Households with pets and hard floors want the daily sweeping and wiping done while they are out. They need a lidar robot vacuum cleaner that also mops. It has to find its way in the dark, pass under sofas, cross door sills and rugs, and keep off stairs. Hair winds round everything that turns on a floor, so owners must be able to clear it without tools. They also want to empty and refill the robot while it stands nose-in on its dock, against a wall.

The maker is a contract appliance firm with its own plastics, press, toolroom and electronics departments. It can buy castings, machined, rubber and textile parts, motors, optics and batteries.

| Target or limit | Value |
| --- | --- |
| Volume | 50,000 a year |
| Length and width, ready to mop, soft bristles excepted | 380 mm at most |
| Height | 110 mm at most |
| Mass, dry | 3.5 kg at most |
| Supply, full power | 14.4 V, 50 W |
| Run at full power | 75 min at least |
| Suction | 1,500 Pa at least |
| Dust / water | 400 / 240 ml at least; 0.35 kg together |
| Speed | 0.25 m/s at least |
| Door sill | 15 mm |
| Head-on touch before it stops | 4 N at most |
| Sweeping ahead of the body | 15 mm at least |
| Hair | cleared from all turning floor parts without tools |
| Existing dock | 19 V, 1 A; two contacts 80 mm apart under the front, 9.5 mm above the floor |
| Safety | IEC 60335-2-2 |
| Price | 250 euros retail; 75 euros factory cost |

---

**What the floor and the dock decide**

The dock holds the nose and the owner stands behind, so whatever is emptied should slide straight out of the tail. That puts dust and water, up to 0.35 kg, far behind any sensible wheel position. Most of the layout follows from carrying that load without tipping back.

I take a round body of 165 mm radius with a sprung bumper round the front. The belly is 10 mm above the floor and the rim 20.5 mm, so a 15 mm sill passes under the rim and then lifts the belly by 5 mm. Wheels fixed to the chassis would leave the floor there. Each wheel therefore hangs on an arm pivoted 61 mm ahead of its axle, which swings down 25 degrees and gives 26 mm of drop.

The lidar needs a clear view all round. Sunk in the front edge it would see about half the room, so it goes on top. Its base sits in a well in the shell, and only the turret stands above the 77.5 mm deck, to 96.5 mm. Three posts 4 mm wide carry the turret's cap at about 34 mm radius, and each blocks a narrow sector twice a turn, once for the laser and once for the lens.

**Keeping the nose down**

The axle is at x = 19 mm, ahead of the body's centre. With 0.35 kg in the container and the mop off, I estimate the centre of mass 4 mm ahead of the axle, but only with ballast. Six steel plates, each 3 mm thick and about 3,600 mm², weigh 6 × 3,600 × 3 × 7.85e-6 = 0.51 kg and sit round x = 131. Without them the centre of mass falls about 15 mm behind the axle and the robot sits on its tail. Moving the axle back by about 19 mm would do the same job, but the blower's duct stands only about 4 mm behind the screw ears of the left wheel housing. Plain stamped steel is the cheapest mass I can buy, and the 3.5 kg limit leaves room for it.

**Drive**

The wheels are 66 mm across. A tension spring pulls about 13.5 N on a lever 37 mm above the pivot, which gives 13.5 × 37 / 60.5 = 8.3 N at the tyre, or about 9 N with the arm's own weight. I can't go stronger: with the mop on and the tank dry each tyre carries an estimated 8.4 N, so the springs already lift the arms slightly off their stops.

Each wheel has a brushed 370 motor and three spur stages, 46:12, 50:13 and 44:11, together 59:1. At 520 degrees a second the tyre runs at 0.30 m/s. The rated 0.18 N m gives 0.18 / 0.033 = 5.5 N a wheel, 11 N in all. Dragging the mop takes about 3.4 × 0.8 = 2.7 N, so there is reserve for rugs. Lifting an 11 N wheel load over a 15 mm edge takes 11 × 0.0277 = 0.30 N m, against a peak of 0.6. A 688 ball bearing carries the axle beside the wheel, and a plain bush in the gear cover steadies its far end. The gear case is itself the swing arm, which saves a part.

Brushless motors would last longer, but the cost aim rules them out for wheels and brushes. Only the blower, which runs fast all the time, is brushless.

**Picking up**

The main brush is a 40 mm roller with two rubber blades and two bristle strips. Fixed to the chassis it would dig into rugs and miss hollows, so its housing floats on two arms, 3 mm down and 5 mm up at the roller, and rides on two skids. A 365 motor drives it through 7.3:1 at 1,200 rpm. The rated 0.05 N m is 2.5 N at the bristle tips. A silicone bellows joins the moving throat to the fixed wall. The roller tilts out from below once its guard is unsnapped.

Two side brushes sweep a radius of 82 mm round x = 114, so they reach x = 196, 21 mm past the nose. Their gearboxes are identical, and they use the same motor pinion as the wheels, so one mould makes four pinions a robot. A screw in each hub would keep owners without a driver from the hair behind it. So the hub snaps onto its shaft, whose split end has two 0.3 mm barbs, and pulls off at an estimated 2 × 7.4 × 1.5 = 22 N. Two slides in the gear's mould form the barbs.

**One container for dust and water**

Two separate containers would need two latches and two bays. I stack them instead: the dust chamber on top, and under it a water tank welded on ultrasonically. A tank on the mop plate would be simpler, but 240 ml adds 2.4 N to the cloth when full and nothing when empty. My mop floats on four hooks under the tank. Two springs of about 1 N and its own weight press it down with roughly 3.4 N whatever the water level. A small pump meters water to four outlets above the front part of the cloth.

Air passes a pleated filter with 350 cm² of paper and a bought 2,000 Pa blower, sealed by two foam rings, then leaves through about 400 mm² of slots in the left flank.

**Materials and processes**

At 50,000 a year every plastic housing is injection moulded, with main walls of about 1.5 to 3.2 mm and at least half a degree of draft on deep faces. Where cavity and core shut on each other, as at the snap hooks of mop and brush guard, faces lean 3 degrees. The chassis carries battery and electronics and is PC-ABS V0, as is the battery cover; most visible and secondary parts are ABS; gear cases are glass-filled nylon. Gears pair acetal with nylon, except where the two like idlers of a side brush meet. Roller core and blades have a constant section, so they are extruded and cut. Foam seals and cloth are die-cut.

**Power and leads**

Eight 18650 cells give 14.4 V × 5.2 Ah = 75 Wh, or 90 minutes at 50 W. The pack lies across the robot between the main brush and the caster. The main board sits above it, so most leads are short. Leads to the arms and the brush head have slack, and two-core plugs that could be confused differ in type. Two nickel-plated brass pads 80 mm apart meet the dock. Four infrared sensors look down through the belly for stairs, three look ahead through a window in the bumper, and one follows the wall on the right.

**Assembly and service**

Wheel modules, gearboxes, brush head and blower are built aside and dropped into the chassis from above. The shell follows with lidar and sensors already fitted. Its three leads are plugged in through two windows, which the top panel then covers. Bumper, battery and side brushes go on next, and the mop is clipped on last. The container slides in from behind, before the shell goes on or after. The battery is behind two screws. The caster's roller and axle snap out by hand. Its fork turns on a steel stem, and a clip on that stem would sit inside the body, out of the owner's reach. Four fingers on the chassis hold the stem instead, by 0.2 mm in a groove. They let go at an estimated 4 × 2.4 × 1.5 = 14 N, so fork and stem come out by the fork's cheeks.

**Check against the brief**

- Length and width: met. 345 mm with the mop, 330 mm wide.
- Height: met, 96.5 mm.
- Mass: 3.1 kg estimated; to be weighed.
- Supply: 14.4 V met, 50 W met by a limit in the controller. The motors, lidar and pump add up to 52.5 W if all work at their ratings at once. The controller therefore holds the blower to 50 − 22.5 = 27.5 W, less what the board draws; 50 W is to be tested.
- Run time: 90 minutes by calculation; to be tested on an aged pack.
- Suction: met at the blower, 2,000 Pa at 30 W and about 2,000 × (27.5 / 30)^(2/3) = 1,890 Pa at 27.5 W. The board's draw lowers that a little, but 1,500 Pa needs only 30 × (1,500 / 2,000)^(3/2) = 19.5 W; to be tested at the mouth.
- Dust and water: about 455 and 270 ml estimated; to be measured. The 0.35 kg load leaves an estimated 4 mm of balance; to be tested.
- Speed: met, 0.30 m/s.
- Sill: missed on a square edge. The drive has the torque, but on a square 15 mm edge the tyres need more grip than plain friction gives, and the caster roller is only 12 mm in radius. With the caster 15 mm up, the tail also comes down on the floor or the mop and drags. The belly needs ramps beside the caster, clear of the dock's contacts, that lift it over the edge, and the tyres need lugs that hook on it; both have to be worked out and tested, with the tail dragging.
- Touch: two springs at 0.9 N and two switches at 0.3 N make 2.4 N, about 3 N with friction, to trip after 1 mm; to be tested. From full speed the robot can't stop in the 3 mm that remain, which would take 0.3² / (2 × 0.003) = 15 m/s². So the controller slows it to 0.1 m/s when the sensors see something ahead, which takes only 0.1² / (2 × 0.003) = 1.7 m/s². What they miss is still hit at full speed, and there the 4 N is missed. The bumper needs more travel, or sensors that cover its whole front; this has to be worked out. A hit from the side trips only the near switch.
- Sweeping: met, 21 mm.
- Hair: met for main brush, side brushes and caster, which all come out by hand; the pulls of 22 and 14 N are to be tested. Missed for the drive wheels, whose hubs are screwed on inside their housings. The wheel hubs need a hand catch, and room in the housings to slide off, which has to be worked out beside the brush head.
- Dock: met; pads 80 mm apart at 9.5 mm, and the charger gives the pack 0.8 × 16.76 = 13.4 W of the dock's 19 W.
- Emptying and refilling on the dock: met; latch and container, with its tank, are drawn out from behind.
- Stairs: not shown yet. The front sensors look down about 37 mm ahead of the caster's contact, so from full speed the robot must brake at 0.3² / (2 × 0.037) = 1.2 m/s², and harder with the controller's delay; to be tested.
- Rugs: 11 − 2.7 = 8.3 N of rated pull is left for the pile, whose drag has to be measured with the mop on.
- Safety: to be tested. Plain ABS is not a V0 grade, so the battery cover is made of the chassis's PC-ABS V0.
- Cost: not costed, so the 75 euros aren't shown; parts, moulds and assembly have to be priced before release. Brushed motors, shared pinions, steel ballast and the single container serve it.

Two weak spots remain. The turret has no touch sensor, so furniture between 77.5 and 96.5 mm high can wedge it. Its guard needs a sprung mount with a switch that stops the wheels. And 4 mm of balance is little: with the mop off, an overfilled container or a hard start could lift the nose. The controller has to start the wheels gently, and room for more ballast ahead has to be found.

The model that follows doesn't have the belly's ramps, the tyres' lugs or the wheel hubs' hand catches yet, nor the changes to bumper, turret and ballast. Sill, hair, touch, turret, balance and cost hold up its release, and so do the open tests.

design.py (build123d, millimetres) builds the pieces and their assembly, and ends with product, the parts list, where each made piece names the folder of its shop programs. Its other words: bodies: what moves as one, the first standing still; joins: how the copies of a body hold; joints: a tree, each at 0 in the pose drawn; stops: copies that meet at the end of a range; couples: gears, screws, belts and cables; followers: pushed along until they touch; rolls: how it runs on the floor; springs: their two ends; cables: drawn only; order: each copy with the way it comes from, and how far; show: about six seconds of the product at work; along: threaded on before the wire is fixed; bends: pressed aside as the other moves; limbs: a latch, tab or flap that bends as part of its piece; yearly: how many are made in a year; spec: the ratings, loads, sizes and flows of such a product; drives: what moves each axis; tools: tool points with their payload. Part 1 of 5:

FILE: design.py
"""Lidar robot vacuum cleaner with two side brushes, a rear dust and water container and a mop."""

import math
from functools import cache
from itertools import combinations

from build123d import *


# Moulding
WALL, THIN, DRAFT, LEAST_DRAFT, PLAY = 2.5, 1.6, 0.6, 0.52, 0.2
SHUT_OFF = 3  # the lean of an edge along which the mould's halves shut on each other
FILLET, THIN_FILLET, RIB_FILLET = 1.2, 0.8, 0.5  # inside corners: between walls, between thin walls, and at the roots of ribs
PILOT = {2.2: 1.8, 2.9: 2.4}  # core pins for thread-forming screws
CLEAR = {2.2: 2.4, 2.9: 3.2}
BOSS = {2.2: 5.2, 2.9: 6.6}

# Body
BODY_R, RIM_Z, DECK_Z, FLANK_LEAN = 165, 20.5, 77.5, 1
BELLY_Z, BELLY_R, CHINE_R, FLOOR = 10, 128, 147, 3
FACET_ANGLES, FACET_STEP = (121.5, 127.5), 0.6  # a shallow band runs down the belly ahead of the container
TUB_R, TUB_TOP, TUB_ANGLES = 156.8, 42, [(40, 54), (65, 109)]  # the chassis' side walls
CREASE_Z, CROWN_SHIFT = 72.5, 13  # the bevel on each flank's top edge fades out toward the rear
TAIL_SLOPE, RIM_CHAMFER, MOUTH_CORNER = 7, 1.2, 2.5  # the deck falls toward the tail
SPLIT_ANGLE = 56  # flank and bumper end on parallel diagonals; each is given by its x at CREASE_Z
FLANK_END, LAND_END, BUMPER_END = 25, 32, 36.5
LAND_R, LAND_TOP, BEVEL, TIP_CUT = 161.5, 70.5, 5, 4
GROOVES, GROOVE_TOP, GROOVE_H, GROOVE_PITCH, GROOVE_DEPTH = 4, 63.6, 6.4, 8.7, 1
GROOVE_START, GROOVE_END = -52.5, 6.5
HATCH_X, HATCH_Z, HATCH_SIZE, HATCH_CORNER = -74.5, 47.5, 32.5, 10
HATCH_STEP, HATCH_LEDGE, SEAM = 1.2, 3, 0.8
DRUM_R, DRUM_Z, DRUM_WALL = 159.5, 23.8, 2  # the wall behind the bumper
PANEL_R, PANEL_T = 149, 2
PANEL_Z = DECK_Z - PANEL_T
CEILING_Z = PANEL_Z - WALL
FLOOR_Z, SEAT_Z = BELLY_Z + FLOOR, RIM_Z + FLOOR
PANEL_HOOKS = [(143, 30, 0), (143, -30, 0), (0, 145, 90), (0, -145, -90), (-141, 38, 180), (-141, -38, 180)]  # x, y, facing
HOOK_W, HOOK_T, PANEL_BARB, PANEL_CATCH_Z = 10, 1.2, 0.45, 70.6
RIM_POSTS = [(-64, -137.5), (14, -150), (14, 150), (-46, 143.5)]  # their mouths stand out under the rim
INNER_POSTS, NOSE_POST = [(89, 84)], (139.5, 0)
POST_D, POST_TOP, POST_MOUTH_Z = 11, 58, 16.5
BUTTONS, BUTTON_D, BUTTON_TRAVEL, BUTTON_FLOAT = [(92, 14), (92, -14)], 14, 0.3, 0.3
PLUG_WINDOWS = [(52, 78, -10, 56), (112, 134.5, -15, 15)]  # under the panel: the top's three leads are plugged in through them

# Bumper; its arc is centred BUMPER_X ahead of the body's
BUMPER_X, BUMPER_TRAVEL, BUMPER_LEAN, BUMPER_WALL, BUMPER_FLANGE_R = 6, 4, 2.4, 3.2, 150
BAND_R, BAND_Z, BAND_EDGE_Z, BAND_TOP, BAND_RAMP = 169, 26, 34.7, 37, 20
FACET_LENGTH, FACET_DEPTH, CORNER_CUT = 24, 3.5, 3
STRIP_FACET = (7, 1.2)  # long, deep
WINDOW_Z, WINDOW_TOP, WINDOW_END, WINDOW_T, WINDOW_CORNERS = 41, 68.5, 60, 1.8, (7, 12)
STRIP_SCREW_R, STRIP_SCREWS, STRIP_T, STRIP_R = 161.5, (-58, -36, -12, 12, 36, 58), 3, 158.2
LIP_ANGLE, LIP_R, LIP_TOP = 24, 155.3, 35  # the strip's lip hooks behind the shell's front wall
BUMPER_YAW, YAW_X, YAW_SLIDE = 0.7, 146, 0.72  # a hit from the side swings it on the lip's far end, and trips the near switch only
BUMPER_SPRING_Y, BUMPER_SPRING_Z, BUMPER_SPRING_X = 14, 31.3, (133.5, 147.2)
BUMPER_SPRING = dict(wire=0.35, outer=5, active_coils=12, free_length=20, fitted_length=BUMPER_SPRING_X[1] - BUMPER_SPRING_X[0])
BUMPER_SWITCH, BUMPER_SWITCH_Z, BUMPER_IDLE = (135.7, 53.5), 27, 0.45
BLADE_X, BLADE_W, BLADE_FOOT_Z, TROUGH_END = (141, 156), 2.6, 26, 150  # two blades guide the bumper and bear on its springs
EYE_ANGLES, EYE_R, EYE_Z = (0, 28, -28, -48), 152.5, 54  # three look ahead, one follows the wall

# Turret
TURRET_X, TURRET_TOP, CAP_R, CAP_Z, CAP_LEAN = 8, 96.5, 34, 88.5, 5
TURRET_POSTS, TURRET_POST_W = (-90, 30, 150), 4
TURRET_POST_R = (30, 31.4)  # their inner face, beside the lidar's head and beside its base
ROTOR_R, OPTIC_Z, OPTIC_D, LASER_X, LENS_X = 29, 82.7, 10, -14.5, (15.5, 19.5)
COLLAR_R, LIDAR_HOLE, LIDAR_HALF, LIDAR_Z, LIDAR_FLANGE = 36.2, 31, 36, 65.5, 2.5
WELL_Z, WELL_GAP, LIDAR_MOTOR_Y, LIDAR_MOTOR_D = 58.5, 2.5, 50, 22

# Drive wheels. Sizes across the robot are distances from its middle.
WHEEL_X, WHEEL_R, TYRE_W, HUB_R, CASE_R = 19, 33, 16, 26, 25
POCKETS, POCKET_R, POCKET_SIZE, TREAD_DEPTH = 36, 29.6, (2.6, 3.2), 1
TRACK = 225
TYRE_IN, TYRE_OUT = (TRACK - TYRE_W) / 2, (TRACK + TYRE_W) / 2
CASE_Y = TYRE_OUT + 1
PIVOT, PIVOT_D, ARM_SWING = (79.5, 29), 4, 25
PIVOT_PLAY, PIVOT_LAND, ARM_END_PLAY = 0.1, 15, 0.45  # the arm runs on a straight land between two lead-ins
ARM_RIB, ARM_RIB_Z = (24, 1.4, 3.2), (1.5, 6, 10.5)  # length, thickness and height, and how far above the pivot each runs
WHEEL_STAGES = [(0.8, 46, 12), (0.6, 50, 13), (0.5, 44, 11)]  # module, wheel, pinion, from the output back
SECOND_GEAR_ANGLE, WHEEL_MOTOR_ANGLE, WHEEL_MOTOR_REACH = 20, 28, 47.5
CASE_FLOOR, CASE_WALL, CASE_DEPTH, COVER_T, GEAR_GAP = 1.8, 1.5, 11.8, 1.7, 0.7
LOW_GEARS, HIGH_GEARS, PIN_D = (2.4, 7.4), (7.8, 11.1), 2  # the two planes of gears in a case
AXLE_D, AXLE_FLATS, BEARING = 8, 6, (8, 16, 5)  # ball bearing 688
HOOD_X, HOOD_Y, HOOD_TOP, HOOD_WALL, HOOD_CORNER = (-18.5, 88), (101, 139.3), 71.2, 1.8, (72, 129)
HOOD_SCREWS = [(-23.5, 108), (-23.5, 128), (81, 96)]
LEVER_X, SPRING_Y, SPRING_Z, ANCHOR_X = (58, 63), 130, 66, -10
DROP_SWITCH, DROP_SWITCH_Z, DROP_FINGER, STOP_FINGER = (69, 111), 34, (11.5, 4), (9.5, 4)  # the switch trips in the last 3 degrees of the drop
SPRING_BAR, SPRING_NECK = 3, (1.5, 4, 2.6)  # what the spring's two hooks go round
INSIDE_HOOKS, HOOK_REACH = 34.3, SPRING_BAR + SPRING_NECK[0] + 1.3  # the spring's length as it is wound, and how much of it lies beyond the faces of bar and lever
WHEEL_SPRING = dict(wire=0.7, outer=7, active_coils=32, initial_tension=1.5, length_inside_hooks=INSIDE_HOOKS, free_length=INSIDE_HOOKS - HOOK_REACH, fitted_length=LEVER_X[0] - ANCHOR_X)

# Caster
CASTER_X, CASTER_TRAIL, CASTER_R, CASTER_W = 108, 7, 12, 16
CASTER_WELL_R, CASTER_WELL_Z, FORK_R, STEM_D, STEM_BOSS_Z, CASTER_AXLE = 22, 33, 20.8, 4, 44, (3, 22)
STEM_CATCH_Z, STEM_BEAD = 51, 0.2  # four fingers on the boss snap into the stem's groove, and let go at a pull
AXLE_BARB, AXLE_FINGER = 0.3, (2.7, 3.9, 19)  # roller and axle pull out of the fork by hand

# Main brush
ROLLER_X, ROLLER_Z, ROLLER_Y, CORE_R, CORE_BORE, ROLLER_SQUARE = 12, 19, (-71, 75.5), 10, 8, 7
SWEEP_R, ROLLER_ANGLE = ROLLER_Z + 1, 45  # blades and bristles bend by 1 on a hard floor
HEAD_R, HEAD_WALL, HEAD_Y, HEAD_Z, NOTCH_W = 22.5, 2, 83, 6, 21.6
FLOAT_X, FLOAT_DROP, FLOAT_SWING, FLOAT_ARM_H, FLOAT_PIN_D, FLOAT_CAP_SCREW = 70, 3, 5, 8, 4, (62, 87.3)
THROAT_Z, THROAT_W, THROAT_H, THROAT_X, BELLOWS_WALL = 36, 76, 18, -16, 1.2
BRUSH_STAGES, BRUSH_TRAIN_ANGLE = [(0.8, 33, 17), (0.6, 45, 12)], 128
BRUSH_CASE_DEPTH, BRUSH_CASE_SCREWS, BRUSH_BEARING = 11, [(19.5, 18), (-25.5, 0)], (12, 18, 4)  # sealed ball bearing 6701
GUARD_X, GUARD_T, GUARD_HOOK_Y, HEAD_OPENING = (-16, 37.8), 2.5, 55, (-25.5, 38.5, -98.7, 91)
GUARD_PEG, GUARD_BARB, FLOAT_STOP = (2.6, 2, 2.5), 0.8, (6, 8.4, 32)
SKID_Y, SKID_W = (-79, 82.5), 3  # the head rides on the floor on these

# Side brushes
SIDE_BRUSH, SIDE_R, SIDE_ARM_R, SIDE_HUB_R, SIDE_HUB_Z, SIDE_ARM_ANGLE = (114, 86), 82, 38, 10, (11.5, 19), 20
DISH_R = (15, 42)  # the belly is dished over the arms
SIDE_STAGE, SIDE_CASE_Z, SIDE_CASE_DEPTH, SIDE_CASE_R = (0.5, 40, 11), 24, 11.2, 13
SIDE_CASE_SCREWS, SIDE_SHAFT_D, SIDE_SQUARE = [(13, 16), (13, -16), (54.5, 0)], 7, 4.8
SIDE_CORE_D, SIDE_LUG, SIDE_LUG_Z = 10.4, (7.4, 3), (12.7, 14.1)
SIDE_CATCH_Z, SIDE_BARB, SIDE_SLIT = 13.3, 0.3, 2.4  # the brush snaps onto the shaft's split end, and pulls off by hand

# Container
BIN_EDGE_Y, BIN_Z, BIN_TOP, LID_T, BRIDGE_Z = 122, 25, 66, 2.5, 70
BIN_X, BIN_HALF, BIN_TAPER, BIN_STEP_X, BIN_WALL, TRAY_HALF, BIN_PULL = -38, 84, 8, -102, 2.2, 79, 270
FILTER_X, FILTER_Y, PREFILTER_T, FILTER_SEAL_T, FILTER_RIB = (-134, -42), (53, 75), 3, 3, 4  # the seal is squeezed by a quarter at the rim, a third at the floor
FILTER_FOLDS, FILTER_KEY, FILTER_TAB = 72, (2.5, 3, 6), (20, 9, 1.6)  # 350 cm2 of paper; the key lets it in one way only
GASKET_T, GASKET_W, GASKET_Z, RIM_LIP = 2, 5, 64.6, 1  # the lid shuts on the lip and squeezes its gasket by 30%
CATCH_R, CATCH_Y, CATCH_Z, CATCH_BARB, CATCH_PAD, CATCH_SWING = 162.3, (15.1, 33), 48, 1.2, 8.5, 5  # the lid's catch, in a dry pocket beside the latch
CATCH_WINDOW_H, LID_NOTCH_Z = 15, 57  # a fingertip presses the catch, and another lifts the lid
RISER_X, RISER_Y, FILL, FILL_D = (-118, -73.6), -46, (-100, -72), 12  # the water riser, clear of the pockets for the mop's hooks, and its filler
WEIR_X, WEIR_HALF, WEIR_WALL = (-72, -58), 39, 2  # a ramp of 45 degrees throws the dirt clear of the inlet flap
PUMP, PUMP_Z, PUMP_CELL, NIPPLE_PITCH = (-52, -69), 42, (-72, -59.5), 10
OUTLETS, CONTACT_Y, CONTACT_Z, CONTACT_SIZE, CONTACT_PITCH = (-52, -18, 18, 52), -70, 50, (12, 5), 6
LATCH_X, LATCH_HALF, LATCH_Z, LATCH_TRAVEL, LATCH_PIN_Z, BOLT = (-161.1, -145), 13, (42.4, 63), 6, 47.5, (8, 16)
LATCH_LEGS_Z, LATCH_PLAY, LATCH_SILL, BOLT_BITE, BOLT_RAMP = 34.5, 0.15, 41, 2.5, 24  # pressed down, the finger lies behind the sill and draws the container
OVERTRAVEL = 1  # the container goes in this much further than it sits, and its seal pushes it back on the bolt
LATCH_SPRING = dict(wire=0.5, outer=6, active_coils=8, free_length=19, fitted_length=LATCH_Z[0] - BIN_Z - BIN_WALL)
LID_HINGE_X, LID_HINGE_Y, KNUCKLE_R, LID_SWING, FLAP_PEGS, FLAP_PEG_Z = -35, (44, 50, 58), 2.5, 253, (-25, 0, 25), 53
BULKHEAD_X, BULKHEAD_T, BULKHEAD_TOP, BAY_TOP, BIN_SWITCH, BIN_SWITCH_Z = -37, 2.4, 55, 66, (-33.3, 64), 28
SEAT_X, SEAT_HALF = -31.4, 44  # the middle of the wall that holds the bellows

# Mop
MOP_R, MOP_T, MOP_FRONT, MOP_SHOULDER_X, CARRIER_T = 170, 4, (-19, 104), -60, 2.5
MOP_REAR_HOOK, MOP_FOOT, MOP_COLLAR_Z = (-125, 87), (11, 14, 0.8), 17
MOP_SLOTS, MOP_SLOT, MOP_SLOT_INSET, MOP_SLOTS_END = 80, (4, 1.6), 8.7, -88  # the pitch in parts of the rim; they run along each shoulder
MOP_FRONT_HOOK, MOP_LEDGE_Z, MOP_BARB, MOP_RAMP = (-62, 50), 19, 0.75, 35
MOP_DROP, MOP_RISE, MOP_SPRING_AT, MOP_PEG = 1.5, 1.8, (-92, 45), 3  # it floats on its hooks; its weight and two springs press it on the floor with 3.4 N
MOP_SPRING = dict(wire=0.4, outer=6, active_coils=8, free_length=19, fitted_length=MOP_LEDGE_Z - MOP_T - CARRIER_T)
MOP_TAPES = [(-48, 100), (-48, -100), (-110, 70), (-110, -70), (-140, 0), (-70, 0)]

# Blower, in a closed box on the container's left side
FAN_X, FAN_Z, FAN_PORT, FAN_R, FAN_W, FAN_EARS = -64, 44, 25, 23, 20, [(21, -15.5), (-22, -19.5), (-21.5, 21.5)]
SEAL_T, SEAL_GAP, SEAL_D, FAN_MOTOR = 5, 3.6, 37, (30, 8)  # both seals are squeezed by 28%
DUCT_X, DUCT_Y, DUCT_CHIN = (-29, 34), (-25.2, 28.6), [(4, -25.2), (24, -19), (34, -13)]  # rearward and up from the blower's axis
DUCT_FRONT, DUCT_BACK, DUCT_WALL, DUCT_FOOT, DUCT_EAR_T, DUCT_EAR_REACH = 3.4, 5.6, 1.9, 4.3, 2.2, (3.1, 3.5)
DUCT_SCREWS = [(32.5, 6.5, BULKHEAD_TOP), (-37.8, 25.5, BAY_TOP)]  # forward, outward, z
DOME_Y, SPOUT_GAP, LEAD_NOTCH = 129.6, 0.25, (5.6, 1.8)

# Steel plates on the caster's well keep the centre of mass ahead of the wheels with a full container and no mop
WEIGHT_BACK, WEIGHT_WING, WEIGHT_R, WEIGHT_T, WEIGHT_PLATES, WEIGHT_SCREW = (100, 27.5), (128.5, 62), 155.5, 3, 6, (122, 22.5)

# Electrics
PACK_X, PACK, PACK_SCREW_Y = 61, (37, 135, 37), 74  # eight 18650 cells
BOARD_X, BOARD_HALF, BOARD_CORNER, BOARD_Z, BOARD_T = (52, 132), 70, (112, 45), 58.5, 1.6
BOARD_SCREWS = [(58, 58), (58, -58), (121, 12), (121, -12)]
KEY_BOARD, KEY_BOARD_Z, KEY_BOARD_SCREWS = (80, 104, -29, 29), 65.4, [(92, 25), (92, -25)]
CLIFF_SENSORS, CLIFF_Z, SENSOR, SENSOR_EAR = [(138.5, 37), (95.2, 111)], 23.5, (7, 14, 10), 10.5
CHARGE_PAD, CHARGE_SIZE, CHARGE_T, CHARGE_TAB_Z = (96, 40), (14, 10), 0.46, 19
SPEAKER, SPEAKER_D, SPEAKER_Z = (-52, -105), 23, 15
POWER_X, POWER_Y, POWER_SIZE = -78.5, 133, (8.6, 13.6)
SOCKETS = {  # on the main board: x, y, turned
    "battery": (70, -46, -90), "power switch": (68, -56, 0), "brush": (57, -32, 90), "pump": (83.12, -54, 0), "speaker": (90, -55.5, 0), "dock": (98.5, -54, 0),
    "lidar": (57, 46, 90), "blower": (69, 65, 0), "container switch": (68, 54.5, 0), "buttons": (70, 0, 90), "eyes": (127.8, 0, 90),
    **{f"{side} {name}": (x, s * y, turned) for side, s in (("left", 1), ("right", -1))
       for name, (x, y, turned) in {"wheel": (84, 65, 0), "flank": (99, 65, 0), "side brush": (118, 45, 90), "front": (127, 33.5, 90)}.items()}}
KEY_SOCKET, LEAD_Z = (83.5, 0), 71.5  # leads run under the shell's ceiling
PACK_PLUG, PACK_SOCKET_Z, PACK_SOCKET_EAR, PACK_PAD = (5, 10), 57, 11, (7, 30, 3)
PACK_LEAD, LIDAR_LEAD = (PACK_X - 13.5, -52), (TURRET_X + 20, LIDAR_HALF - 2.5)
SWITCH_HOLE, MICROSWITCH, DETECTOR = (-1.2, 3.25), (5.25, 1.5), (7.2, 3.8)  # the plunger's tip and its travel
CONTACT_PIN, PIN_PRESSED = (2, 3.6), 1


# ---------------------------------------------------------------- sketches and features

CUT, KEEP = Mode.SUBTRACT, Mode.INTERSECT
SIDE_VIEW, FRONT_VIEW = Plane.XZ, Plane.YZ  # sketches in (x, z), offset toward -y; in (y, z), offset toward +x
FAR = 200


def tight(d):
    """The moulded hole that grips a pin of this size."""
    return round(0.99 * d, 2)


def tan(angle):
    return math.tan(math.radians(angle))


def polar(r, angle, at=(0, 0)):
    return at[0] + r * math.cos(math.radians(angle)), at[1] + r * math.sin(math.radians(angle))


def bearing_of(a, b):
    return math.degrees(math.atan2(b[1] - a[1], b[0] - a[0]))


def turned_by(point, angle, about=(0, 0)):
    return polar(math.dist(point, about), bearing_of(about, point) + angle, about)


def chord(r, a):
    return math.sqrt(r * r - a * a)


def both(*points):
    """Each point, and its twin on the other side of the robot."""
    return [(x, s * y) for x, y in points for s in (1, -1)]


def twin(sketch):
    """A sketch and its mirror image on the other side of the robot."""
    return sketch + sketch.mirror(Plane.XZ)


def rect(x0, x1, y0, y1, r=0):
    with BuildSketch() as s:
        with Locations(((x0 + x1) / 2, (y0 + y1) / 2)):
            RectangleRounded(abs(x1 - x0), abs(y1 - y0), r) if r else Rectangle(abs(x1 - x0), abs(y1 - y0))
    return s.sketch


def pads(w, h, *centres, r=0):
    with BuildSketch() as s:
        with Locations(*(centres or [(0, 0)])):
            RectangleRounded(w, h, r) if r else Rectangle(w, h)
    return s.sketch


def discs(d, *centres):
    with BuildSketch() as s:
        with Locations(*(centres or [(0, 0)])):
            Circle(d / 2)
    return s.sketch


def outline(*corners):
    """A polygon; a corner (x, y, r) is rounded."""
    points = [c[:2] for c in corners]
    left_handed = sum(a[0] * b[1] - a[1] * b[0] for a, b in zip(points, points[1:] + points[:1])) < 0
    with BuildSketch() as s:
        Polygon(*(points[::-1] if left_handed else points), align=None)
        for x, y, r in (c for c in corners if len(c) == 3):
            fillet(s.vertices().sort_by_distance((x, y, 0))[0], r)
    return s.sketch


def belt(*circles):
    """The outline of a belt laid anticlockwise round circles (centre, radius)."""
    pairs = list(zip(circles, circles[1:] + circles[:1]))
    ways = [bearing_of(a, b) - 90 + math.degrees(math.asin((ra - rb) / math.dist(a, b))) for (a, ra), (b, rb) in pairs]
    with BuildSketch() as s:
        with BuildLine():
            for k, ((a, ra), (b, rb)) in enumerate(pairs):
                CenterArc(a, ra, ways[k - 1], (ways[k] - ways[k - 1]) % 360)
                Line(polar(ra, ways[k], a), polar(rb, ways[k], b))
        make_face()
    return s.sketch


def sector(half_angle, at=(0, 0)):
    return outline(at, polar(2 * FAR, -half_angle, at), (2 * FAR, 0), polar(2 * FAR, half_angle, at))


def wedge(start, end):
    return outline((0, 0), polar(2 * FAR, start), polar(2 * FAR, end))


def prism(sketch, start, end, lean=DRAFT, mode=Mode.ADD, on=Plane.XY):
    """Extrudes a sketch from one level of a plane to another; its sides lean in by the draft on the way."""
    with BuildPart() as feature:
        extrude(sketch, amount=end - start, dir=(0, 0, 1))
    solids = feature.solids()
    if lean:
        sides = lambda solid: [f for f in solid.faces() if abs(f.normal_at().Z) < 0.5]
        solids = [solid.draft(sides(solid), Plane.XY, math.copysign(lean, end - start)) for solid in solids]
    add([on.offset(start) * solid for solid in solids], mode=mode)


def bore(sketch, start, end, on=Plane.XY):
    """A short opening or a pin hole, which needs no draft."""
    prism(sketch, start, end, 0, CUT, on)


def cored(sketch, mouth, floor, on=Plane.XY):
    """A deep hole, which narrows from its mouth."""
    prism(sketch, mouth, floor, LEAST_DRAFT, CUT, on)


def rounded(sketch, r):
    """A plan with a radius in each of its corners."""
    with BuildSketch() as s:
        add(sketch)
        ends = [(edge @ k, edge % k) for edge in s.edges() for k in (0, 1)]
        kinks = [a for (a, u), (b, v) in combinations(ends, 2) if (a - b).length < 0.001 and u.cross(v).length > 0.01]
        fillet([s.vertices().sort_by_distance(at)[0] for at in kinks], r)
    return s.sketch


def level(edges, z):
    return edges.filter_by(lambda edge: all(abs((edge @ k).Z - z) < 0.01 for k in (0, 0.5, 1)))


def pocket(sketch, mouth, floor, r, lean=DRAFT, on=Plane.XY):
    """A drafted pocket whose walls meet its floor in a radius."""
    with BuildPart() as room:
        prism(sketch, mouth, floor, lean)
        fillet(level(room.edges(), floor), r)
    add(on * room.part, mode=CUT)


def lathe(*profile, at=(0, 0), mode=Mode.ADD):
    """Revolves a profile of (r, z) corners about an upright axis."""
    revolve(Pos(*at) * (SIDE_VIEW * outline(*profile)), Axis((*at, 0), (0, 0, 1)), mode=mode)


def screw_bosses(size, points, root, top, depth=None, on=Plane.XY):
    prism(discs(BOSS[size], *points), root, top, on=on)
    pilot_holes(size, points, top, top - math.copysign(depth, top - root) if depth else root, on)


def pilot_holes(size, points, mouth, floor, on=Plane.XY):
    cored(discs(PILOT[size], *points), mouth, floor, on)


def plane_through(a, b, c, toward):
    normal = (Vector(b) - Vector(a)).cross(Vector(c) - Vector(a))
    return Plane(a, z_dir=normal if normal.dot(Vector(toward)) > 0 else -normal)


def radial(angle, z=0):
    """An upright plane through the body's axis that faces outward at this angle; its sketches are (sideways, up)."""
    return Plane((0, 0, z), x_dir=(*polar(1, angle + 90), 0), z_dir=(*polar(1, angle), 0))


def facing(x, y, angle):
    """The upright section at a point; its sketches are (outward, z)."""
    return Plane((x, y, 0), x_dir=(*polar(1, angle), 0), z_dir=(*polar(1, angle - 90), 0))


def snap_hook(at, root_z, catch_z, barb, lets_go=0, pad=0, taper=DRAFT):
    """An arm that stands on root_z, with a barb that looks back at it from catch_z; its sides lean in by the taper.
    One that lets go under a pull has a ramp of so many degrees; a pad lengthens the barb for a finger."""
    way = math.copysign(1, catch_z - root_z)
    tip, lean = catch_z + way * (1.3 + barb + 1.2 * pad), abs(catch_z - root_z) * tan(DRAFT)
    crest, land = catch_z + way * barb * tan(lets_go), 0.3 if lets_go else 0.5 + pad
    side = outline((-HOOK_T - 2 * lean, root_z), (-lean, root_z), (0, catch_z), (barb, crest), (barb - 0.02 - pad * tan(DRAFT), crest + way * land),
                   (-0.1 if lets_go else -0.4, tip), (-HOOK_T, tip))
    with BuildPart() as hook:
        prism(side, -HOOK_W, HOOK_W, 0, on=facing(*at))
        prism(Pos(*at[:2]) * Rot(0, 0, at[2]) * pads(6 * HOOK_T, HOOK_W), root_z, tip, taper, KEEP)
    add(hook.part)


def at_hook(hook, sketch):
    return Pos(*hook[:2]) * Rot(0, 0, hook[2]) * sketch


def hook_window(at, root_z, catch_z, barb, lets_go):
    """The room under a hook's barb and down through its plate, by which the mould forms the barb. Its sides are in line with the hook's."""
    crest, reach = catch_z + barb * tan(lets_go), barb + 0.4
    with BuildPart() as window:
        prism(outline((-0.2, 0), (reach + crest * tan(SHUT_OFF), 0), (reach, crest), (-0.2, crest)), -HOOK_W, HOOK_W, 0, on=facing(*at))
        prism(at_hook(at, pads(6 * HOOK_T, HOOK_W + 2 * root_z * tan(SHUT_OFF))), 0, crest, SHUT_OFF, KEEP)
    return window.part


def mirrored(part, plane=Plane.XZ):
    with BuildPart() as p:
        add(part)
        mirror(about=plane, mode=Mode.REPLACE)
    return p.part


# ---------------------------------------------------------------- shell, panel, turret and bumper

POSTS = [*RIM_POSTS, *both(*INNER_POSTS), NOSE_POST]
LIDAR_SCREWS = [(TURRET_X + sx * LIDAR_HOLE, sy * LIDAR_HOLE) for sx in (1, -1) for sy in (1, -1)]
EYE_SCREWS = [turned_by((EYE_R, SENSOR_EAR), a) for a in EYE_ANGLES]
EYE_TOP = EYE_Z + SENSOR[2] / 2


def flank_r(z):
    return BODY_R - (z - RIM_Z) * tan(FLANK_LEAN)


def drum_r(z):
    return DRUM_R - (z - DRUM_Z) * tan(DRAFT)


def bumper_r(z):
    return BODY_R - (z - BAND_TOP) * tan(BUMPER_LEAN)


def diagonal_x(end, z):
    return end + (CREASE_Z - z) / tan(SPLIT_ANGLE)


def diagonal(end):
    """The slanted plane on which the flanks or the bumper end; it faces forward."""
    return Plane((end, 0, CREASE_Z), z_dir=(tan(SPLIT_ANGLE), 0, 1))


def barrel(radius_at, inset, z0, z1, mode=Mode.ADD):
    lathe((0, z0), (radius_at(z0) - inset, z0), (radius_at(z1) - inset, z1), (0, z1), mode=mode)


def flank(inset):
    """The rear body that stands proud of the drum, or with an inset the room inside it."""
    low, top, edge = RIM_Z - inset, DECK_Z - inset, PANEL_R + 0.3 + inset
    crown_r = flank_r(CREASE_Z) + CROWN_SHIFT - inset * math.sqrt(2)
    with BuildPart() as p:
        foot = [(flank_r(low) - inset, low)] if inset else [(BODY_R - RIM_CHAMFER, low), (flank_r(low + RIM_CHAMFER), low + RIM_CHAMFER)]
        lathe((0, low), *foot, (flank_r(top) - inset, top), (edge + 0.1, top), (edge, PANEL_Z - inset), (0, PANEL_Z - inset))
        tail_r = PANEL_R + CROWN_SHIFT + 3.5
        lathe((0, 0), (tail_r + 40, 0), *[(tail_r + dr, top - dr * tan(TAIL_SLOPE)) for dr in (40, -20)], (0, top + 20 * tan(TAIL_SLOPE)), at=(CROWN_SHIFT, 0), mode=KEEP)
        for s in (1, -1):
            crown = (crown_r + 20, 0), (crown_r + 20, CREASE_Z - 20), (crown_r - 20, CREASE_Z + 20)
            lathe((0, 0), *crown, (0, CREASE_Z + 20), at=(0, -s * CROWN_SHIFT), mode=KEEP)
            sections = []  # the bevel along the diagonal
            for z in (BELLY_Z, BAND_TOP, POST_TOP, DECK_Z + 5):
                x = diagonal_x(FLANK_END, z) - inset * 1.6
                y, reach = chord(flank_r(z), x), 3 * BEVEL
                corners = (x - BEVEL, y + BEVEL), (x + reach, y - reach), (x + reach, y + BEVEL)
                sections.append(Plane.XY.offset(z) * outline(*[(u, s * v) for u, v in corners]))
            loft(sections, mode=CUT)
        split(bisect_by=diagonal(LAND_END - 1).offset(-inset), keep=Keep.BOTTOM)
    return p.part


def groove(low, top):
    return outline((GROOVE_START, low, 2), (diagonal_x(GROOVE_END, low), low, 1.2), (diagonal_x(GROOVE_END, top), top, 6), (GROOVE_START, top, 2))


def hatch(inset):
    return pads(HATCH_SIZE - 2 * inset, HATCH_SIZE - 2 * inset, (HATCH_X, HATCH_Z), r=HATCH_CORNER - inset)


def lidar_well(more=0):
    half, bulge = LIDAR_HALF + WELL_GAP + more, LIDAR_MOTOR_D / 2 + WELL_GAP + more
    return pads(2 * half, 2 * half, (TURRET_X, 0), r=8 + more) + belt(((TURRET_X, 0), bulge), ((TURRET_X, LIDAR_MOTOR_Y), bulge))


def bin_mouth():
    """The container's opening, seen from behind."""
    half, slip = BIN_EDGE_Y + SEAM, (BRIDGE_Z - BELLY_Z) * tan(DRAFT)
    return outline((-half - slip, BELLY_Z), (half + slip, BELLY_Z), (half, BRIDGE_Z, MOUTH_CORNER), (-half, BRIDGE_Z, MOUTH_CORNER))


def eye_port(angle, r, more=0):
    """Where a sensor looks through a wall of this radius: a sketch in the front view, or in the side view for the wall sensor."""
    ends = [polar(r, angle + a)[abs(angle) < 45] for a in (-2.6, 2.6)]
    return rect(min(ends) - more, max(ends) + more, EYE_Z - 5 - more, EYE_Z + 5 + more, 2)


def eye_opening(angle, r):
    if abs(angle) < 45:
        prism(eye_port(angle, r), polar(r, angle)[0] + 6, polar(r, angle)[0] - 10, mode=CUT, on=FRONT_VIEW)
    else:
        prism(eye_port(angle, r), -polar(r, angle)[1] + 6, -polar(r, angle)[1] - 10, mode=CUT, on=SIDE_VIEW)


@cache
def make_shell():
    slope_r, tip_x = PANEL_R + 0.5, diagonal_x(FLANK_END, RIM_Z + TIP_CUT)
    with BuildPart() as p:
        lathe((0, DRUM_Z), (DRUM_R, DRUM_Z), (drum_r(PANEL_Z - 1), PANEL_Z - 1), (slope_r, PANEL_Z), (0, PANEL_Z))
        with BuildPart():  # the land beside the bumper's gap
            barrel(flank_r, flank_r(LAND_TOP) - LAND_R, RIM_Z, LAND_TOP)
            split(bisect_by=diagonal(LAND_END), keep=Keep.BOTTOM)
        add(flank(0))
        bore(outline((tip_x - TIP_CUT - 1, RIM_Z - 1), (tip_x + 20, RIM_Z - 1), (tip_x + 20, DRUM_Z), (tip_x - RIM_Z - TIP_CUT + DRUM_Z, DRUM_Z)), -FAR, FAR, SIDE_VIEW)
        inside = [(drum_r(z) - DRUM_WALL, z, *r) for z, *r in ((BELLY_Z,), (CEILING_Z - 0.8, FILLET))]
        lathe((0, BELLY_Z), *inside, (slope_r, CEILING_Z), (0, CEILING_Z), mode=CUT)
        with BuildPart(mode=CUT) as room:
            add(flank(WALL))
            crown = room.edges().filter_by_position(Axis.Z, BRIDGE_Z, DECK_Z).filter_by(lambda edge: edge.length > 30 and math.hypot(edge.center().X, edge.center().Y) > PANEL_R + 5)
            fillet(crown.sort_by(Axis.X), THIN_FILLET)
        prism(rect(-flank_r(BRIDGE_Z) + 1, LATCH_X[0] - 0.13, -BOLT[1] / 2 - 2, BOLT[1] / 2 + 2), PANEL_Z - 1, BRIDGE_Z)  # a flat for the latch's bolt
        bore(bin_mouth(), -FAR, BIN_STEP_X + 2, FRONT_VIEW)

        for k in range(GROOVES):
            top = GROOVE_TOP - k * GROOVE_PITCH
            low, r = top - GROOVE_H, flank_r(top)
            with BuildPart(mode=CUT):
                lathe((r + GROOVE_DEPTH, top + 0.8), (r - GROOVE_DEPTH, top - 1), (r - GROOVE_DEPTH + 0.1, low + 1), (r + GROOVE_DEPTH, low - 0.8))
                prism(groove(low - 0.2, top + 0.2), -FAR, FAR, 0, KEEP, SIDE_VIEW)
        with BuildPart(mode=CUT):  # rebates for the switch flap and the vent grille
            prism(hatch(0), -FAR, FAR, 0, on=SIDE_VIEW)
            barrel(flank_r, HATCH_STEP, RIM_Z, DECK_Z, CUT)
        bore(hatch(HATCH_LEDGE), -FAR, FAR, SIDE_VIEW)
        for angle in EYE_ANGLES:
            eye_opening(angle, DRUM_R)

        prism(rounded(lidar_well(WALL), 2), CEILING_Z, WELL_Z - WALL)
        fillet(level(p.edges(Select.LAST), CEILING_Z), FILLET)
        pocket(rounded(lidar_well(), 2), PANEL_Z, WELL_Z, FILLET)
        screw_bosses(2.2, LIDAR_SCREWS, WELL_Z, LIDAR_Z)
        bore(pads(10, 8, LIDAR_LEAD, r=2), WELL_Z - WALL, WELL_Z)
        prism(pads(2, 60, (SEAT_X, 0)), WELL_Z - WALL, THROAT_Z + THROAT_H / 2 + BELLOWS_SEAT)  # closes the seat of the bellows

        screw_bosses(2.9, POSTS, PANEL_Z - PLAY, POST_TOP, 14.5)
        screw_bosses(2.2, EYE_SCREWS, CEILING_Z, EYE_TOP, 12.5)
        screw_bosses(2.2, KEY_BOARD_SCREWS, CEILING_Z, KEY_BOARD_Z + BOARD_T)
        bore(discs(BUTTON_D + 2 * PLAY, *BUTTONS) + [rect(*window, 4) for window in PLUG_WINDOWS], CEILING_Z, PANEL_Z)
        prism(pads(92, THIN, *both((-88, 62))), CEILING_Z, BIN_TOP + LID_T + PLAY)  # ribs that guide the container and hold its lid down
        fillet(level(p.edges(Select.LAST), CEILING_Z), RIB_FILLET)
        prism(Sketch([at_hook(h, rect(0.1, 2, -HOOK_W / 2, HOOK_W / 2)) for h in PANEL_HOOKS]), CEILING_Z, PANEL_CATCH_Z + 0.1)
        bore(Sketch([at_hook(h, rect(-2.2, 0.1, -HOOK_W / 2 - 0.5, HOOK_W / 2 + 0.5)) for h in PANEL_HOOKS]), CEILING_Z, PANEL_Z)
    return p.part


@cache
def make_top_panel():
    with BuildPart() as p:
        prism(discs(2 * PANEL_R), PANEL_Z, DECK_Z, 2)
        chamfer(p.edges().group_by(Axis.Z)[-1], 0.4)
        bore(discs(2 * (COLLAR_R + PLAY), (TURRET_X, 0)) + discs(BUTTON_D + 2 * PLAY, *BUTTONS), PANEL_Z, DECK_Z)
        for hook in PANEL_HOOKS:
            snap_hook(hook, PANEL_Z, PANEL_CATCH_Z, PANEL_BARB)
    return p.part


def turret_r(z):
    """The cone that is the posts' outer face, and on which the mould shuts between them."""
    return CAP_R + (CAP_Z - z) * tan(SHUT_OFF)


@cache
def make_turret_guard():
    foot, top_r, post_top = LIDAR_Z + LIDAR_FLANGE, CAP_R - (TURRET_TOP - CAP_Z) * tan(CAP_LEAN), TURRET_TOP - 1
    (upper, lower), half = TURRET_POST_R, TURRET_POST_W / 2 + (post_top - OPTIC_Z) * tan(DRAFT)
    with BuildPart() as p:
        lathe((upper, post_top), (top_r - 1, post_top), (CAP_R - 1, CAP_Z), (CAP_R, CAP_Z), (turret_r(foot), foot), (lower + 0.1, foot), (lower, PANEL_Z), (upper + 0.2, PANEL_Z + 1))
        with BuildPart(mode=KEEP):
            for angle in TURRET_POSTS:
                prism(Rot(0, 0, angle) * rect(upper - 1, CAP_R + 5, -half, half), post_top, foot)
        lathe((CAP_R - 2, CAP_Z), (CAP_R, CAP_Z), (top_r, TURRET_TOP, 0.8), (0, TURRET_TOP), (0, TURRET_TOP - 2), (top_r - 2, TURRET_TOP - 2, THIN_FILLET))
        with BuildPart():  # collar and screw ears
            prism(discs(2 * COLLAR_R), foot, DECK_Z)
            for angle in (45, 135):
                ear = LIDAR_HOLE * math.sqrt(2)
                prism(belt((polar(ear, angle), 4), (polar(-ear, angle), 4)), foot, foot + 2)
            prism(discs(2 * (turret_r(DECK_Z) + (DECK_Z - foot) * tan(DRAFT))), foot, DECK_Z, mode=CUT)
            bore(discs(CLEAR[2.2], *[(x - TURRET_X, y) for x, y in LIDAR_SCREWS]), foot, foot + 2)
    return p.part


def window_outline(inset):
    """The sensor window seen from the side, about the bumper's centre."""
    low, top, end = WINDOW_Z + inset, WINDOW_TOP - inset, WINDOW_END - BUMPER_X + inset * 1.2
    return outline((FAR, low), (FAR, top), (diagonal_x(end, top), top, WINDOW_CORNERS[0] - inset), (diagonal_x(end, low), low, WINDOW_CORNERS[1] - inset))


def band(inset):
    """The bumper's projecting band with its ramped ends, or with an inset the hollow behind it."""
    r, edge_z = BAND_R - inset, BAND_EDGE_Z - inset * 0.6
    with BuildPart() as p:
        lathe((0, BAND_Z), (r, BAND_Z), *([(r - 0.2, edge_z, FILLET), (0, edge_z)] if inset else [(r - 0.2, edge_z), (BODY_R, BAND_TOP), (0, BAND_TOP)]))
        for s in (1, -1):
            foot, high = [Vector(x := diagonal_x(BUMPER_END - BUMPER_X, z), s * chord(BODY_R + 0.3, x), z) for z in (BAND_Z, BAND_TOP)]
            full = Vector(foot.X + BAND_RAMP, s * chord(BAND_R, foot.X + BAND_RAMP), BAND_Z)
            ramp = plane_through(foot, foot + Vector(0, -s * 0.2, BAND_TOP - BAND_Z) if inset else high, full, (0, s, 0))
            split(bisect_by=ramp.offset(-inset), keep=Keep.BOTTOM)
    return p.part


STRIP_BOSSES = [polar(STRIP_SCREW_R, a) for a in STRIP_SCREWS]
BAND_HOLLOW = 2.8
BAND_CEILING = BAND_EDGE_Z - BAND_HOLLOW * 0.6


@cache
def make_bumper():
    end, flange_z = BUMPER_END - BUMPER_X, PANEL_Z + PLAY
    root_z = flange_z - 0.8
    with BuildPart() as p:
        lathe((0, BAND_Z), (BODY_R + 0.1, BAND_Z), (BODY_R, BAND_TOP), (bumper_r(DECK_Z), DECK_Z, 0.8), (0, DECK_Z))
        add(band(0))
        inside = [(bumper_r(z) - BUMPER_WALL, z, *r) for z, *r in ((BAND_Z,), (root_z, FILLET))]
        lathe((0, BAND_Z), *inside, (BUMPER_FLANGE_R, flange_z), (BUMPER_FLANGE_R - 0.1, DECK_Z), (0, DECK_Z), mode=CUT)
        add(band(BAND_HOLLOW), mode=CUT)
        split(bisect_by=diagonal(end), keep=Keep.TOP)
        for s in (1, -1):  # the facet on each top corner
            corner, far, near = end, end + FACET_LENGTH, diagonal_x(end, DECK_Z)
            points = (corner, s * chord(bumper_r(CREASE_Z), corner), CREASE_Z), (far, s * chord(bumper_r(DECK_Z), far), DECK_Z), (near, s * (chord(bumper_r(DECK_Z), near) - FACET_DEPTH), DECK_Z)
            split(bisect_by=plane_through(*points, (0, 0, 1)), keep=Keep.BOTTOM)
        split(bisect_by=Plane((end, 0, CREASE_Z), z_dir=(DECK_Z - CREASE_Z, 0, -CORNER_CUT)), keep=Keep.TOP)
        with BuildPart(mode=CUT):  # the window's rebate
            prism(window_outline(0), -FAR, FAR, 0, on=SIDE_VIEW)
            barrel(bumper_r, WINDOW_T, BAND_Z, DECK_Z, CUT)
        for angle in EYE_ANGLES:
            y = [polar(BODY_R, angle + a)[1] for a in (-3.5, 3.5)]
            prism(rect(*y, EYE_Z - 6, EYE_Z + 6), polar(BODY_R, abs(angle) - 5)[0] + 2, polar(DRUM_R, abs(angle) + 6)[0], mode=CUT, on=FRONT_VIEW)
        screw_bosses(2.2, STRIP_BOSSES, BAND_CEILING + 1.5, BAND_Z, 7)
    return p.part


@cache
def make_sensor_window():
    low, top, bevel = WINDOW_Z + SEAM + 0.05, WINDOW_TOP - SEAM - 0.05, 0.08
    with BuildPart() as p:
        lathe((bumper_r(low), low), (bumper_r(top), top), (bumper_r(top - bevel) - WINDOW_T, top - bevel), (bumper_r(low + bevel) - WINDOW_T, low + bevel))
        prism(window_outline(SEAM), -FAR, FAR, 0, KEEP, SIDE_VIEW)
    return p.part


def at_springs(x0, x1, wide):
    """A strip along each of the bumper's springs."""
    return pads(x1 - x0, wide, *both(((x0 + x1) / 2, BUMPER_SPRING_Y)))


def pushers(shift, play=0):
    """The pads on the strip's lip that bear on the switches."""
    (x, y), deep = BUMPER_SWITCH, 3.2
    return pads(deep + 2 * play, 5 + 2 * play, *both((x + DETECTOR[0] + BUMPER_IDLE - 0.1 + deep / 2 + shift, y)))


def strip_facet(s):
    """The plane of the facet on the strip's left (1) or right (-1) end; it faces outward."""
    on_rim = lambda z, ahead, inset: (x := diagonal_x(BUMPER_END - BUMPER_X, z) + ahead, s * (chord(BODY_R - 0.3, x) - inset), z)
    long, deep = STRIP_FACET
    return plane_through(on_rim(RIM_Z, long, 0), on_rim(BAND_Z, long, 0.1), on_rim(RIM_Z, 0, deep), (0, s, 0))


@cache
def make_bumper_strip():
    top, centre = RIM_Z + STRIP_T, (-BUMPER_X, 0)
    lip_out = DRUM_R - DRUM_WALL - 0.07
    heel, toe, seat = [x - BUMPER_X for x in (*BLADE_X, BUMPER_SPRING_X[1] - (BUMPER_SPRING_Z - RIM_Z) * tan(DRAFT))]
    with BuildPart() as p:
        lathe((STRIP_R, RIM_Z), (BODY_R - 0.3, RIM_Z), (BODY_R - 0.4, BAND_Z), (BODY_R - 2.2, BAND_Z), (BODY_R - 2.3, top), (STRIP_R + 0.1, top))
        split(bisect_by=diagonal(BUMPER_END - BUMPER_X), keep=Keep.TOP)
        for s in (1, -1):
            split(bisect_by=strip_facet(s), keep=Keep.BOTTOM)
        prism((discs(2 * (STRIP_R + 1)) - discs(2 * (LIP_R + 1), centre)) & sector(LIP_ANGLE - 1, centre), RIM_Z, top)
        prism((discs(2 * lip_out, centre) - discs(2 * LIP_R, centre)) & sector(LIP_ANGLE, centre), RIM_Z, LIP_TOP)
        fillet(level(p.edges(Select.NEW), top).sort_by(SortBy.LENGTH)[-1], RIB_FILLET)
        with BuildPart():  # the blades, whose lead-ins lift the springs off their keepers
            prism(at_springs(heel, toe, BLADE_W), RIM_Z, BLADE_FOOT_Z)
            prism(at_springs(seat, toe, BLADE_W), RIM_Z, LIP_TOP)
            bore(outline((seat, LIP_TOP - 1.4), (seat + 1.2, LIP_TOP), (seat, LIP_TOP)), -FAR, FAR, SIDE_VIEW)
        prism(discs(BOSS[2.2], *STRIP_BOSSES), top, BAND_Z)
        prism(pushers(-BUMPER_X), RIM_Z, LIP_TOP - 2)
        bore(discs(CLEAR[2.2], *STRIP_BOSSES), RIM_Z, BAND_Z)
        bore(discs(4.6, *STRIP_BOSSES), RIM_Z, RIM_Z + 1.9)
    return p.part


def hatch_plug(neck, back_r, lean):
    """A plate that fills the rebate in the right flank, with a neck that enters the opening."""
    with BuildPart() as p:
        prism(neck, chord(BODY_R, HATCH_X + HATCH_SIZE / 2), BELLY_R, lean, on=SIDE_VIEW)
        barrel(flank_r, HATCH_STEP, RIM_Z, DECK_Z, KEEP)
        prism(discs(2 * back_r), RIM_Z, DECK_Z, 0, CUT)
        with BuildPart():
            barrel(flank_r, 0, RIM_Z, DECK_Z)
            barrel(flank_r, HATCH_STEP, RIM_Z, DECK_Z, CUT)
            prism(hatch(SEAM), 0, FAR, 0, KEEP, SIDE_VIEW)
    return p.part


@cache
def make_switch_flap():
    return hatch_plug(hatch(HATCH_LEDGE - 0.25) - hatch(HATCH_LEDGE + 1.1), 161, 0)  # its soft lip is squeezed into the opening


GRILLE_BACK_R = 162


@cache
def make_vent_grille():
    with BuildPart() as p:
        add(hatch_plug(hatch(HATCH_LEDGE + 0.1), GRILLE_BACK_R, DRAFT))
        for rise, length in ((0, 24), (4.8, 24), (9.6, 19)):  # 400 mm2
            cored(pads(length, 3.7, *{(HATCH_X, HATCH_Z + s * rise) for s in (1, -1)}, r=1.2), BELLY_R, BODY_R, SIDE_VIEW)
        mirror(about=Plane.XZ, mode=Mode.REPLACE)
    return p.part


KEY_TOP, BUTTON_FLANGE_Z = KEY_BOARD_Z + BOARD_T + 4.3, CEILING_Z - BUTTON_FLOAT - 1.1


@cache
def make_button():
    r, flange, shoulder = BUTTON_D / 2, BUTTON_FLANGE_Z, CEILING_Z - BUTTON_FLOAT  # it rests on its key, clear of the ceiling
    with BuildPart() as p:
        lathe((0, DECK_Z), (r - 0.1, DECK_Z, 0.5), (r, shoulder), (r + 0.7, shoulder), (r + 0.7, flange), (r - 1.4, flange), (r - 1.5, DECK_Z - THIN), (1.5, DECK_Z - THIN), (1.4, KEY_TOP), (0, KEY_TOP))
    return p.part


# ---------------------------------------------------------------- chassis

def bin_side(x):
    """Half the container's width along its tapered sides."""
    return BIN_HALF + (BIN_X - x) * tan(BIN_TAPER)


FAN_VIEW = Plane((FAN_X, bin_side(FAN_X), 0), x_dir=(*polar(1, -BIN_TAPER), 0), z_dir=(*polar(-1, 90 - BIN_TAPER), 0))  # (forward, z), offset into the container
FAN_PLAN = Plane((FAN_X, bin_side(FAN_X), 0), x_dir=(*polar(1, -BIN_TAPER), 0))  # (forward, outward)
GUIDE_PLAN = Plane((FAN_X, -bin_side(FAN_X), 0), x_dir=(*polar(1, BIN_TAPER), 0))  # opposite it: (forward, inward)
SIDE_PLACES = [Location((SIDE_BRUSH[0], s * SIDE_BRUSH[1], SIDE_CASE_Z), -s * 90) for s in (1, -1)]
SIDE_SCREWS = both(*[(SIDE_BRUSH[0] + v, SIDE_BRUSH[1] - u) for u, v in SIDE_CASE_SCREWS])
SIDE_EAR_Z = SIDE_CASE_Z + SIDE_CASE_DEPTH - 2
CLIFF_PLACES = both(*CLIFF_SENSORS)
CLIFF_SCREWS = both(*[(x, y - SENSOR_EAR) for x, y in CLIFF_SENSORS])
CLIFF_EAR_Z = CLIFF_Z + SENSOR[2] - 2
SWITCH_SEATS = [*[(*at, BUMPER_SWITCH_Z, 0) for at in both(BUMPER_SWITCH)], (*BIN_SWITCH, BIN_SWITCH_Z, 180), *[(*at, DROP_SWITCH_Z, 0) for at in both(DROP_SWITCH)]]
WEIGHT_Z, SOCKET_SCREWS = CASTER_WELL_Z + WALL, [(PACK_LEAD[0], PACK_LEAD[1] + s * PACK_SOCKET_EAR) for s in (1, -1)]
CHARGE_SCREW = (CHARGE_PAD[0], CHARGE_PAD[1] + CHARGE_SIZE[1] / 2 + 5)
PACK_TOP = FLOOR_Z + PACK[2] + 0.5
PACK_EAR_T = 3.4
NOSE_R = LIP_R - BUMPER_TRAVEL - 0.05
POST_BORE = POST_D - 2 * 1.9
STEP_WALL_X = BIN_STEP_X + 0.8

BIN_STOP_X = BIN_X + OVERTRAVEL - 0.5
CAP_SEAT_Z = ROLLER_Z + FLOAT_ARM_H / 2 + 1
BELLOWS_SEAT = BELLOWS_WALL - 0.15


def switch_holes(x, y, angle):
    """A microswitch's screw and peg."""
    return [turned_by((x + SWITCH_HOLE[0], y + s * SWITCH_HOLE[1]), angle, (x, y)) for s in (1, -1)]


def underside(rise):
    """The room under the belly and its two dishes, lifted by rise."""
    slip = rise * 0.25
    with BuildPart() as p:
        lathe((0, 0), (FAR, 0), (FAR, RIM_Z + rise), (CHINE_R - slip, RIM_Z + rise), (BELLY_R - slip, BELLY_Z + rise), (0, BELLY_Z + rise))
        for hub in both(SIDE_BRUSH):
            lathe((0, 0), (DISH_R[1] + slip + 5, 0), (DISH_R[1] + slip + 5, BELLY_Z + rise - 2), (DISH_R[0] + slip, RIM_Z + rise), (0, RIM_Z + rise), at=hub)
    return p.part


def hood_plan(inset=0):
    (x0, x1), (y0, y1), (cx, cy) = HOOD_X, HOOD_Y, HOOD_CORNER
    return outline((x0 + inset, y0 + inset, 3 - inset), (x1 - inset, y0 + inset, 3 - inset), (x1 - inset, cy - inset * 0.55), (cx - inset * 0.3, y1 - inset), (x0 + inset, y1 - inset, 3 - inset))


def pack_plan(more):
    return pads(PACK[0] + 2 * more, PACK[1] + 2 * more, (PACK_X, 0), r=1 + more)


def pack_ears(more):
    """The battery cover's two gables, each with a screw in its tip."""
    wide, eaves = PACK[0] / 2 - 4.5, PACK[1] / 2 - 1.5
    corners = (wide, -eaves), (wide, eaves), (0, PACK_SCREW_Y), (-wide, eaves), (-wide, -eaves), (0, -PACK_SCREW_Y)
    return belt(*[((PACK_X + x, y), 3.6 + more) for x, y in corners])


def bay_wall(s):
    near, far = [[(x, s * (bin_side(x) + gap)) for x in (BULKHEAD_X + 1, STEP_WALL_X + (gap - 1))] for gap in (1, 3.3)]
    end = s * (BIN_EDGE_Y + 2)
    return outline(near[0], near[1], (STEP_WALL_X, end), (far[1][0], end), far[1], far[0])


def throat(more):
    return pads(THROAT_W + 2 * more, THROAT_H + 2 * more, (0, THROAT_Z), r=5 + more)
